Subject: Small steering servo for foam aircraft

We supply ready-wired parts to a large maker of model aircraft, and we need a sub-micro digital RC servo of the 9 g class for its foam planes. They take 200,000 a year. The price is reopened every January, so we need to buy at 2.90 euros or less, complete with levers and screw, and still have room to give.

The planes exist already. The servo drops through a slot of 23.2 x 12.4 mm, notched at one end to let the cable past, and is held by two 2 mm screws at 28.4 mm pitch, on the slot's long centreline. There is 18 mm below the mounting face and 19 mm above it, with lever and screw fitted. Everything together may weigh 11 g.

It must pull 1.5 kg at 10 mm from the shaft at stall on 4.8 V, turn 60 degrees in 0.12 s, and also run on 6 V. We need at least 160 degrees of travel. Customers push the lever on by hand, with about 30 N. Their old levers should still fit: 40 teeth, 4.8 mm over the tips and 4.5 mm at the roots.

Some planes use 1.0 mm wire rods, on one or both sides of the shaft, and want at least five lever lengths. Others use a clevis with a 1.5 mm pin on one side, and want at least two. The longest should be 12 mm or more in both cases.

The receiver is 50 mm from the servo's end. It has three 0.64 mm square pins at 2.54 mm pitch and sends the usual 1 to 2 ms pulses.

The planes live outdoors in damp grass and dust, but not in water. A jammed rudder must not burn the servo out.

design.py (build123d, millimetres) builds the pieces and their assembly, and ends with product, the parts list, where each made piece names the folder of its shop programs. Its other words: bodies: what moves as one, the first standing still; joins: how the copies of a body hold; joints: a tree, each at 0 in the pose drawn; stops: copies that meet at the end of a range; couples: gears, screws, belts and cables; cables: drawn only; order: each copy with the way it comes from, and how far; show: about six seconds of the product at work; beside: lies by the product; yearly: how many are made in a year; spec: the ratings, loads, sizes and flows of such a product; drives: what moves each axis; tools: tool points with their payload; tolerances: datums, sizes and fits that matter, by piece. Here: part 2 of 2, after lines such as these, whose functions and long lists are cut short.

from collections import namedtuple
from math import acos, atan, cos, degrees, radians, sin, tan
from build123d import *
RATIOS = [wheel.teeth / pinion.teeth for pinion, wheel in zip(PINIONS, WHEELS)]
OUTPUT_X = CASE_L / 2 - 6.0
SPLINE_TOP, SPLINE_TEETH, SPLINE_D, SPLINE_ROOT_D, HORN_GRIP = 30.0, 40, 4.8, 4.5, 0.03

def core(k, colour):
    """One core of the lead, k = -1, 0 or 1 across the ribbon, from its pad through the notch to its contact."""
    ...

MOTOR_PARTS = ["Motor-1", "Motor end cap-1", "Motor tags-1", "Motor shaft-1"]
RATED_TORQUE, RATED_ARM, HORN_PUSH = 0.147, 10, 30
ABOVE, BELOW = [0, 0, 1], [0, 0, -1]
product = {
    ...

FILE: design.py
    "couples": [
        {"follows": "third gear", "drive": "output", "ratio": -RATIOS[3], "between": ["Third gear-1", "Output gear-1"]},
        {"follows": "second gear", "drive": "third gear", "ratio": -RATIOS[2], "between": ["Second gear-1", "Third gear-1"]},
        {"follows": "first gear", "drive": "second gear", "ratio": -RATIOS[1], "between": ["First gear-1", "Second gear-1"]},
        {"follows": "rotor", "drive": "first gear", "ratio": -RATIOS[0], "between": ["Motor pinion-1", "First gear-1"]},
    ],
    # At stall, 1.1 mN m x 263 x 66% less the bridge's drop gives 0.174 N m on 4.8 V; free, 27500 rpm / 263 = 627 deg/s, or 565 with drag.
    # On 6 V the controller gives the motor 5 V at most on average, which keeps the stall below the peak of 0.184 N m that the teeth are sized for.
    # The rated torque is the stall torque that the servo must reach. It holds a stall for 2 s; then the controller cuts the duty to an eighth, about 1 W, until the load eases.
    "drives": [{"joint": "output", "by": ["Motor-1", "Motor shaft-1"], "rated": RATED_TORQUE, "peak": 0.184, "speed": 565, "brake": False}],
    # The payload is the rated sideways pull of a rod in a fitted horn, not a weight on the spline
    "tools": [{"on": "Output gear-1", "at": [OUTPUT_X + RATED_ARM, 0, SPLINE_TOP], "payload_kg": 1.5}],
    # Rails: VIN, 4.8 to 6 V and 1.4 A at most, from the receiver by the red and brown cores; +3V3, 5 mA, from regulator U3. Controller U1 reads VIN through a divider.
    # Motor: H-bridge U2 (1.8 A) on VIN, through its two tags, which are soldered into the board.
    # Potentiometer: on +3V3 through its legs; the wiper reaches controller U1 by the filter R2, C5.
    # Command pulse: yellow core, through R1 to U1. A servo has no brake, fuse or stop button.
    "cables": [core(-1, "#8a5448 plastic"), core(0, "#e8382a plastic"), core(1, "#f0b428 plastic")],
    "order": [
        {"group": "motor", "steps": [{"put": MOTOR_PARTS}, {"put": ["Motor pinion-1"], "from": ABOVE, "travel": 4}]},
        {"put": ["Middle case-1"]},
        {"put": ["Potentiometer-1", "Potentiometer shaft-1", "Potentiometer legs-1"], "from": ABOVE, "travel": 16},
        {"put": ["Gear pin-1"], "from": ABOVE, "travel": 6},
        {"put": ["@motor"], "from": BELOW, "travel": 15},
        {"put": ["Control board-1"], "from": BELOW, "travel": 5},
        # The plug comes crimped on its lead, which is soldered to the board before the board goes in
        {"put": ["Plug housing-1", "Plug contact-1", "Plug contact-2", "Plug contact-3"], "from": ABOVE, "travel": 10},
        {"put": ["First gear-1"], "from": ABOVE, "travel": 12},
        {"put": ["Second gear-1"], "from": ABOVE, "travel": 12},
        {"put": ["Third gear-1"], "from": ABOVE, "travel": 10},
        {"put": ["Output gear-1"], "from": ABOVE, "travel": 8},
        {"put": ["Top case-1"], "from": ABOVE, "travel": 16},
        {"put": ["Bottom cover-1"], "from": BELOW, "travel": 8},
        {"put": [f"Case screw-{k}" for k in (1, 2, 3, 4)], "from": BELOW, "travel": 20},
        {"put": ["Label-1"], "from": ABOVE, "travel": 8},
        {"put": ["Double horn-1", "Single horn-1", "Horn screw-1"], "from": ABOVE, "travel": 10},
    ],
    "beside": ["Double horn-1", "Single horn-1", "Horn screw-1"],
    "show": [
        {"move": {"output": 90}, "seconds": 1},
        {"move": {"output": -90}, "seconds": 2},
        {"move": {"output": 45}, "seconds": 1.2},
        {"move": {"output": -45}, "seconds": 1},
        {"move": {"output": 0}, "seconds": 0.8},
    ],
    "spec": {"grams": 9.7, "volts": 6, "loads": [
        {"joint": "output", "newton_metres": RATED_TORQUE},
        {"on": "Output gear-1", "newtons": 1000 * RATED_TORQUE / RATED_ARM, "way": [0, 1, 0], "at": [OUTPUT_X, 0, SPLINE_TOP]},
        {"on": "Output gear-1", "newtons": HORN_PUSH, "way": BELOW, "at": [OUTPUT_X, 0, SPLINE_TOP]},  # pushing a horn on and driving its screw
    ]},
}
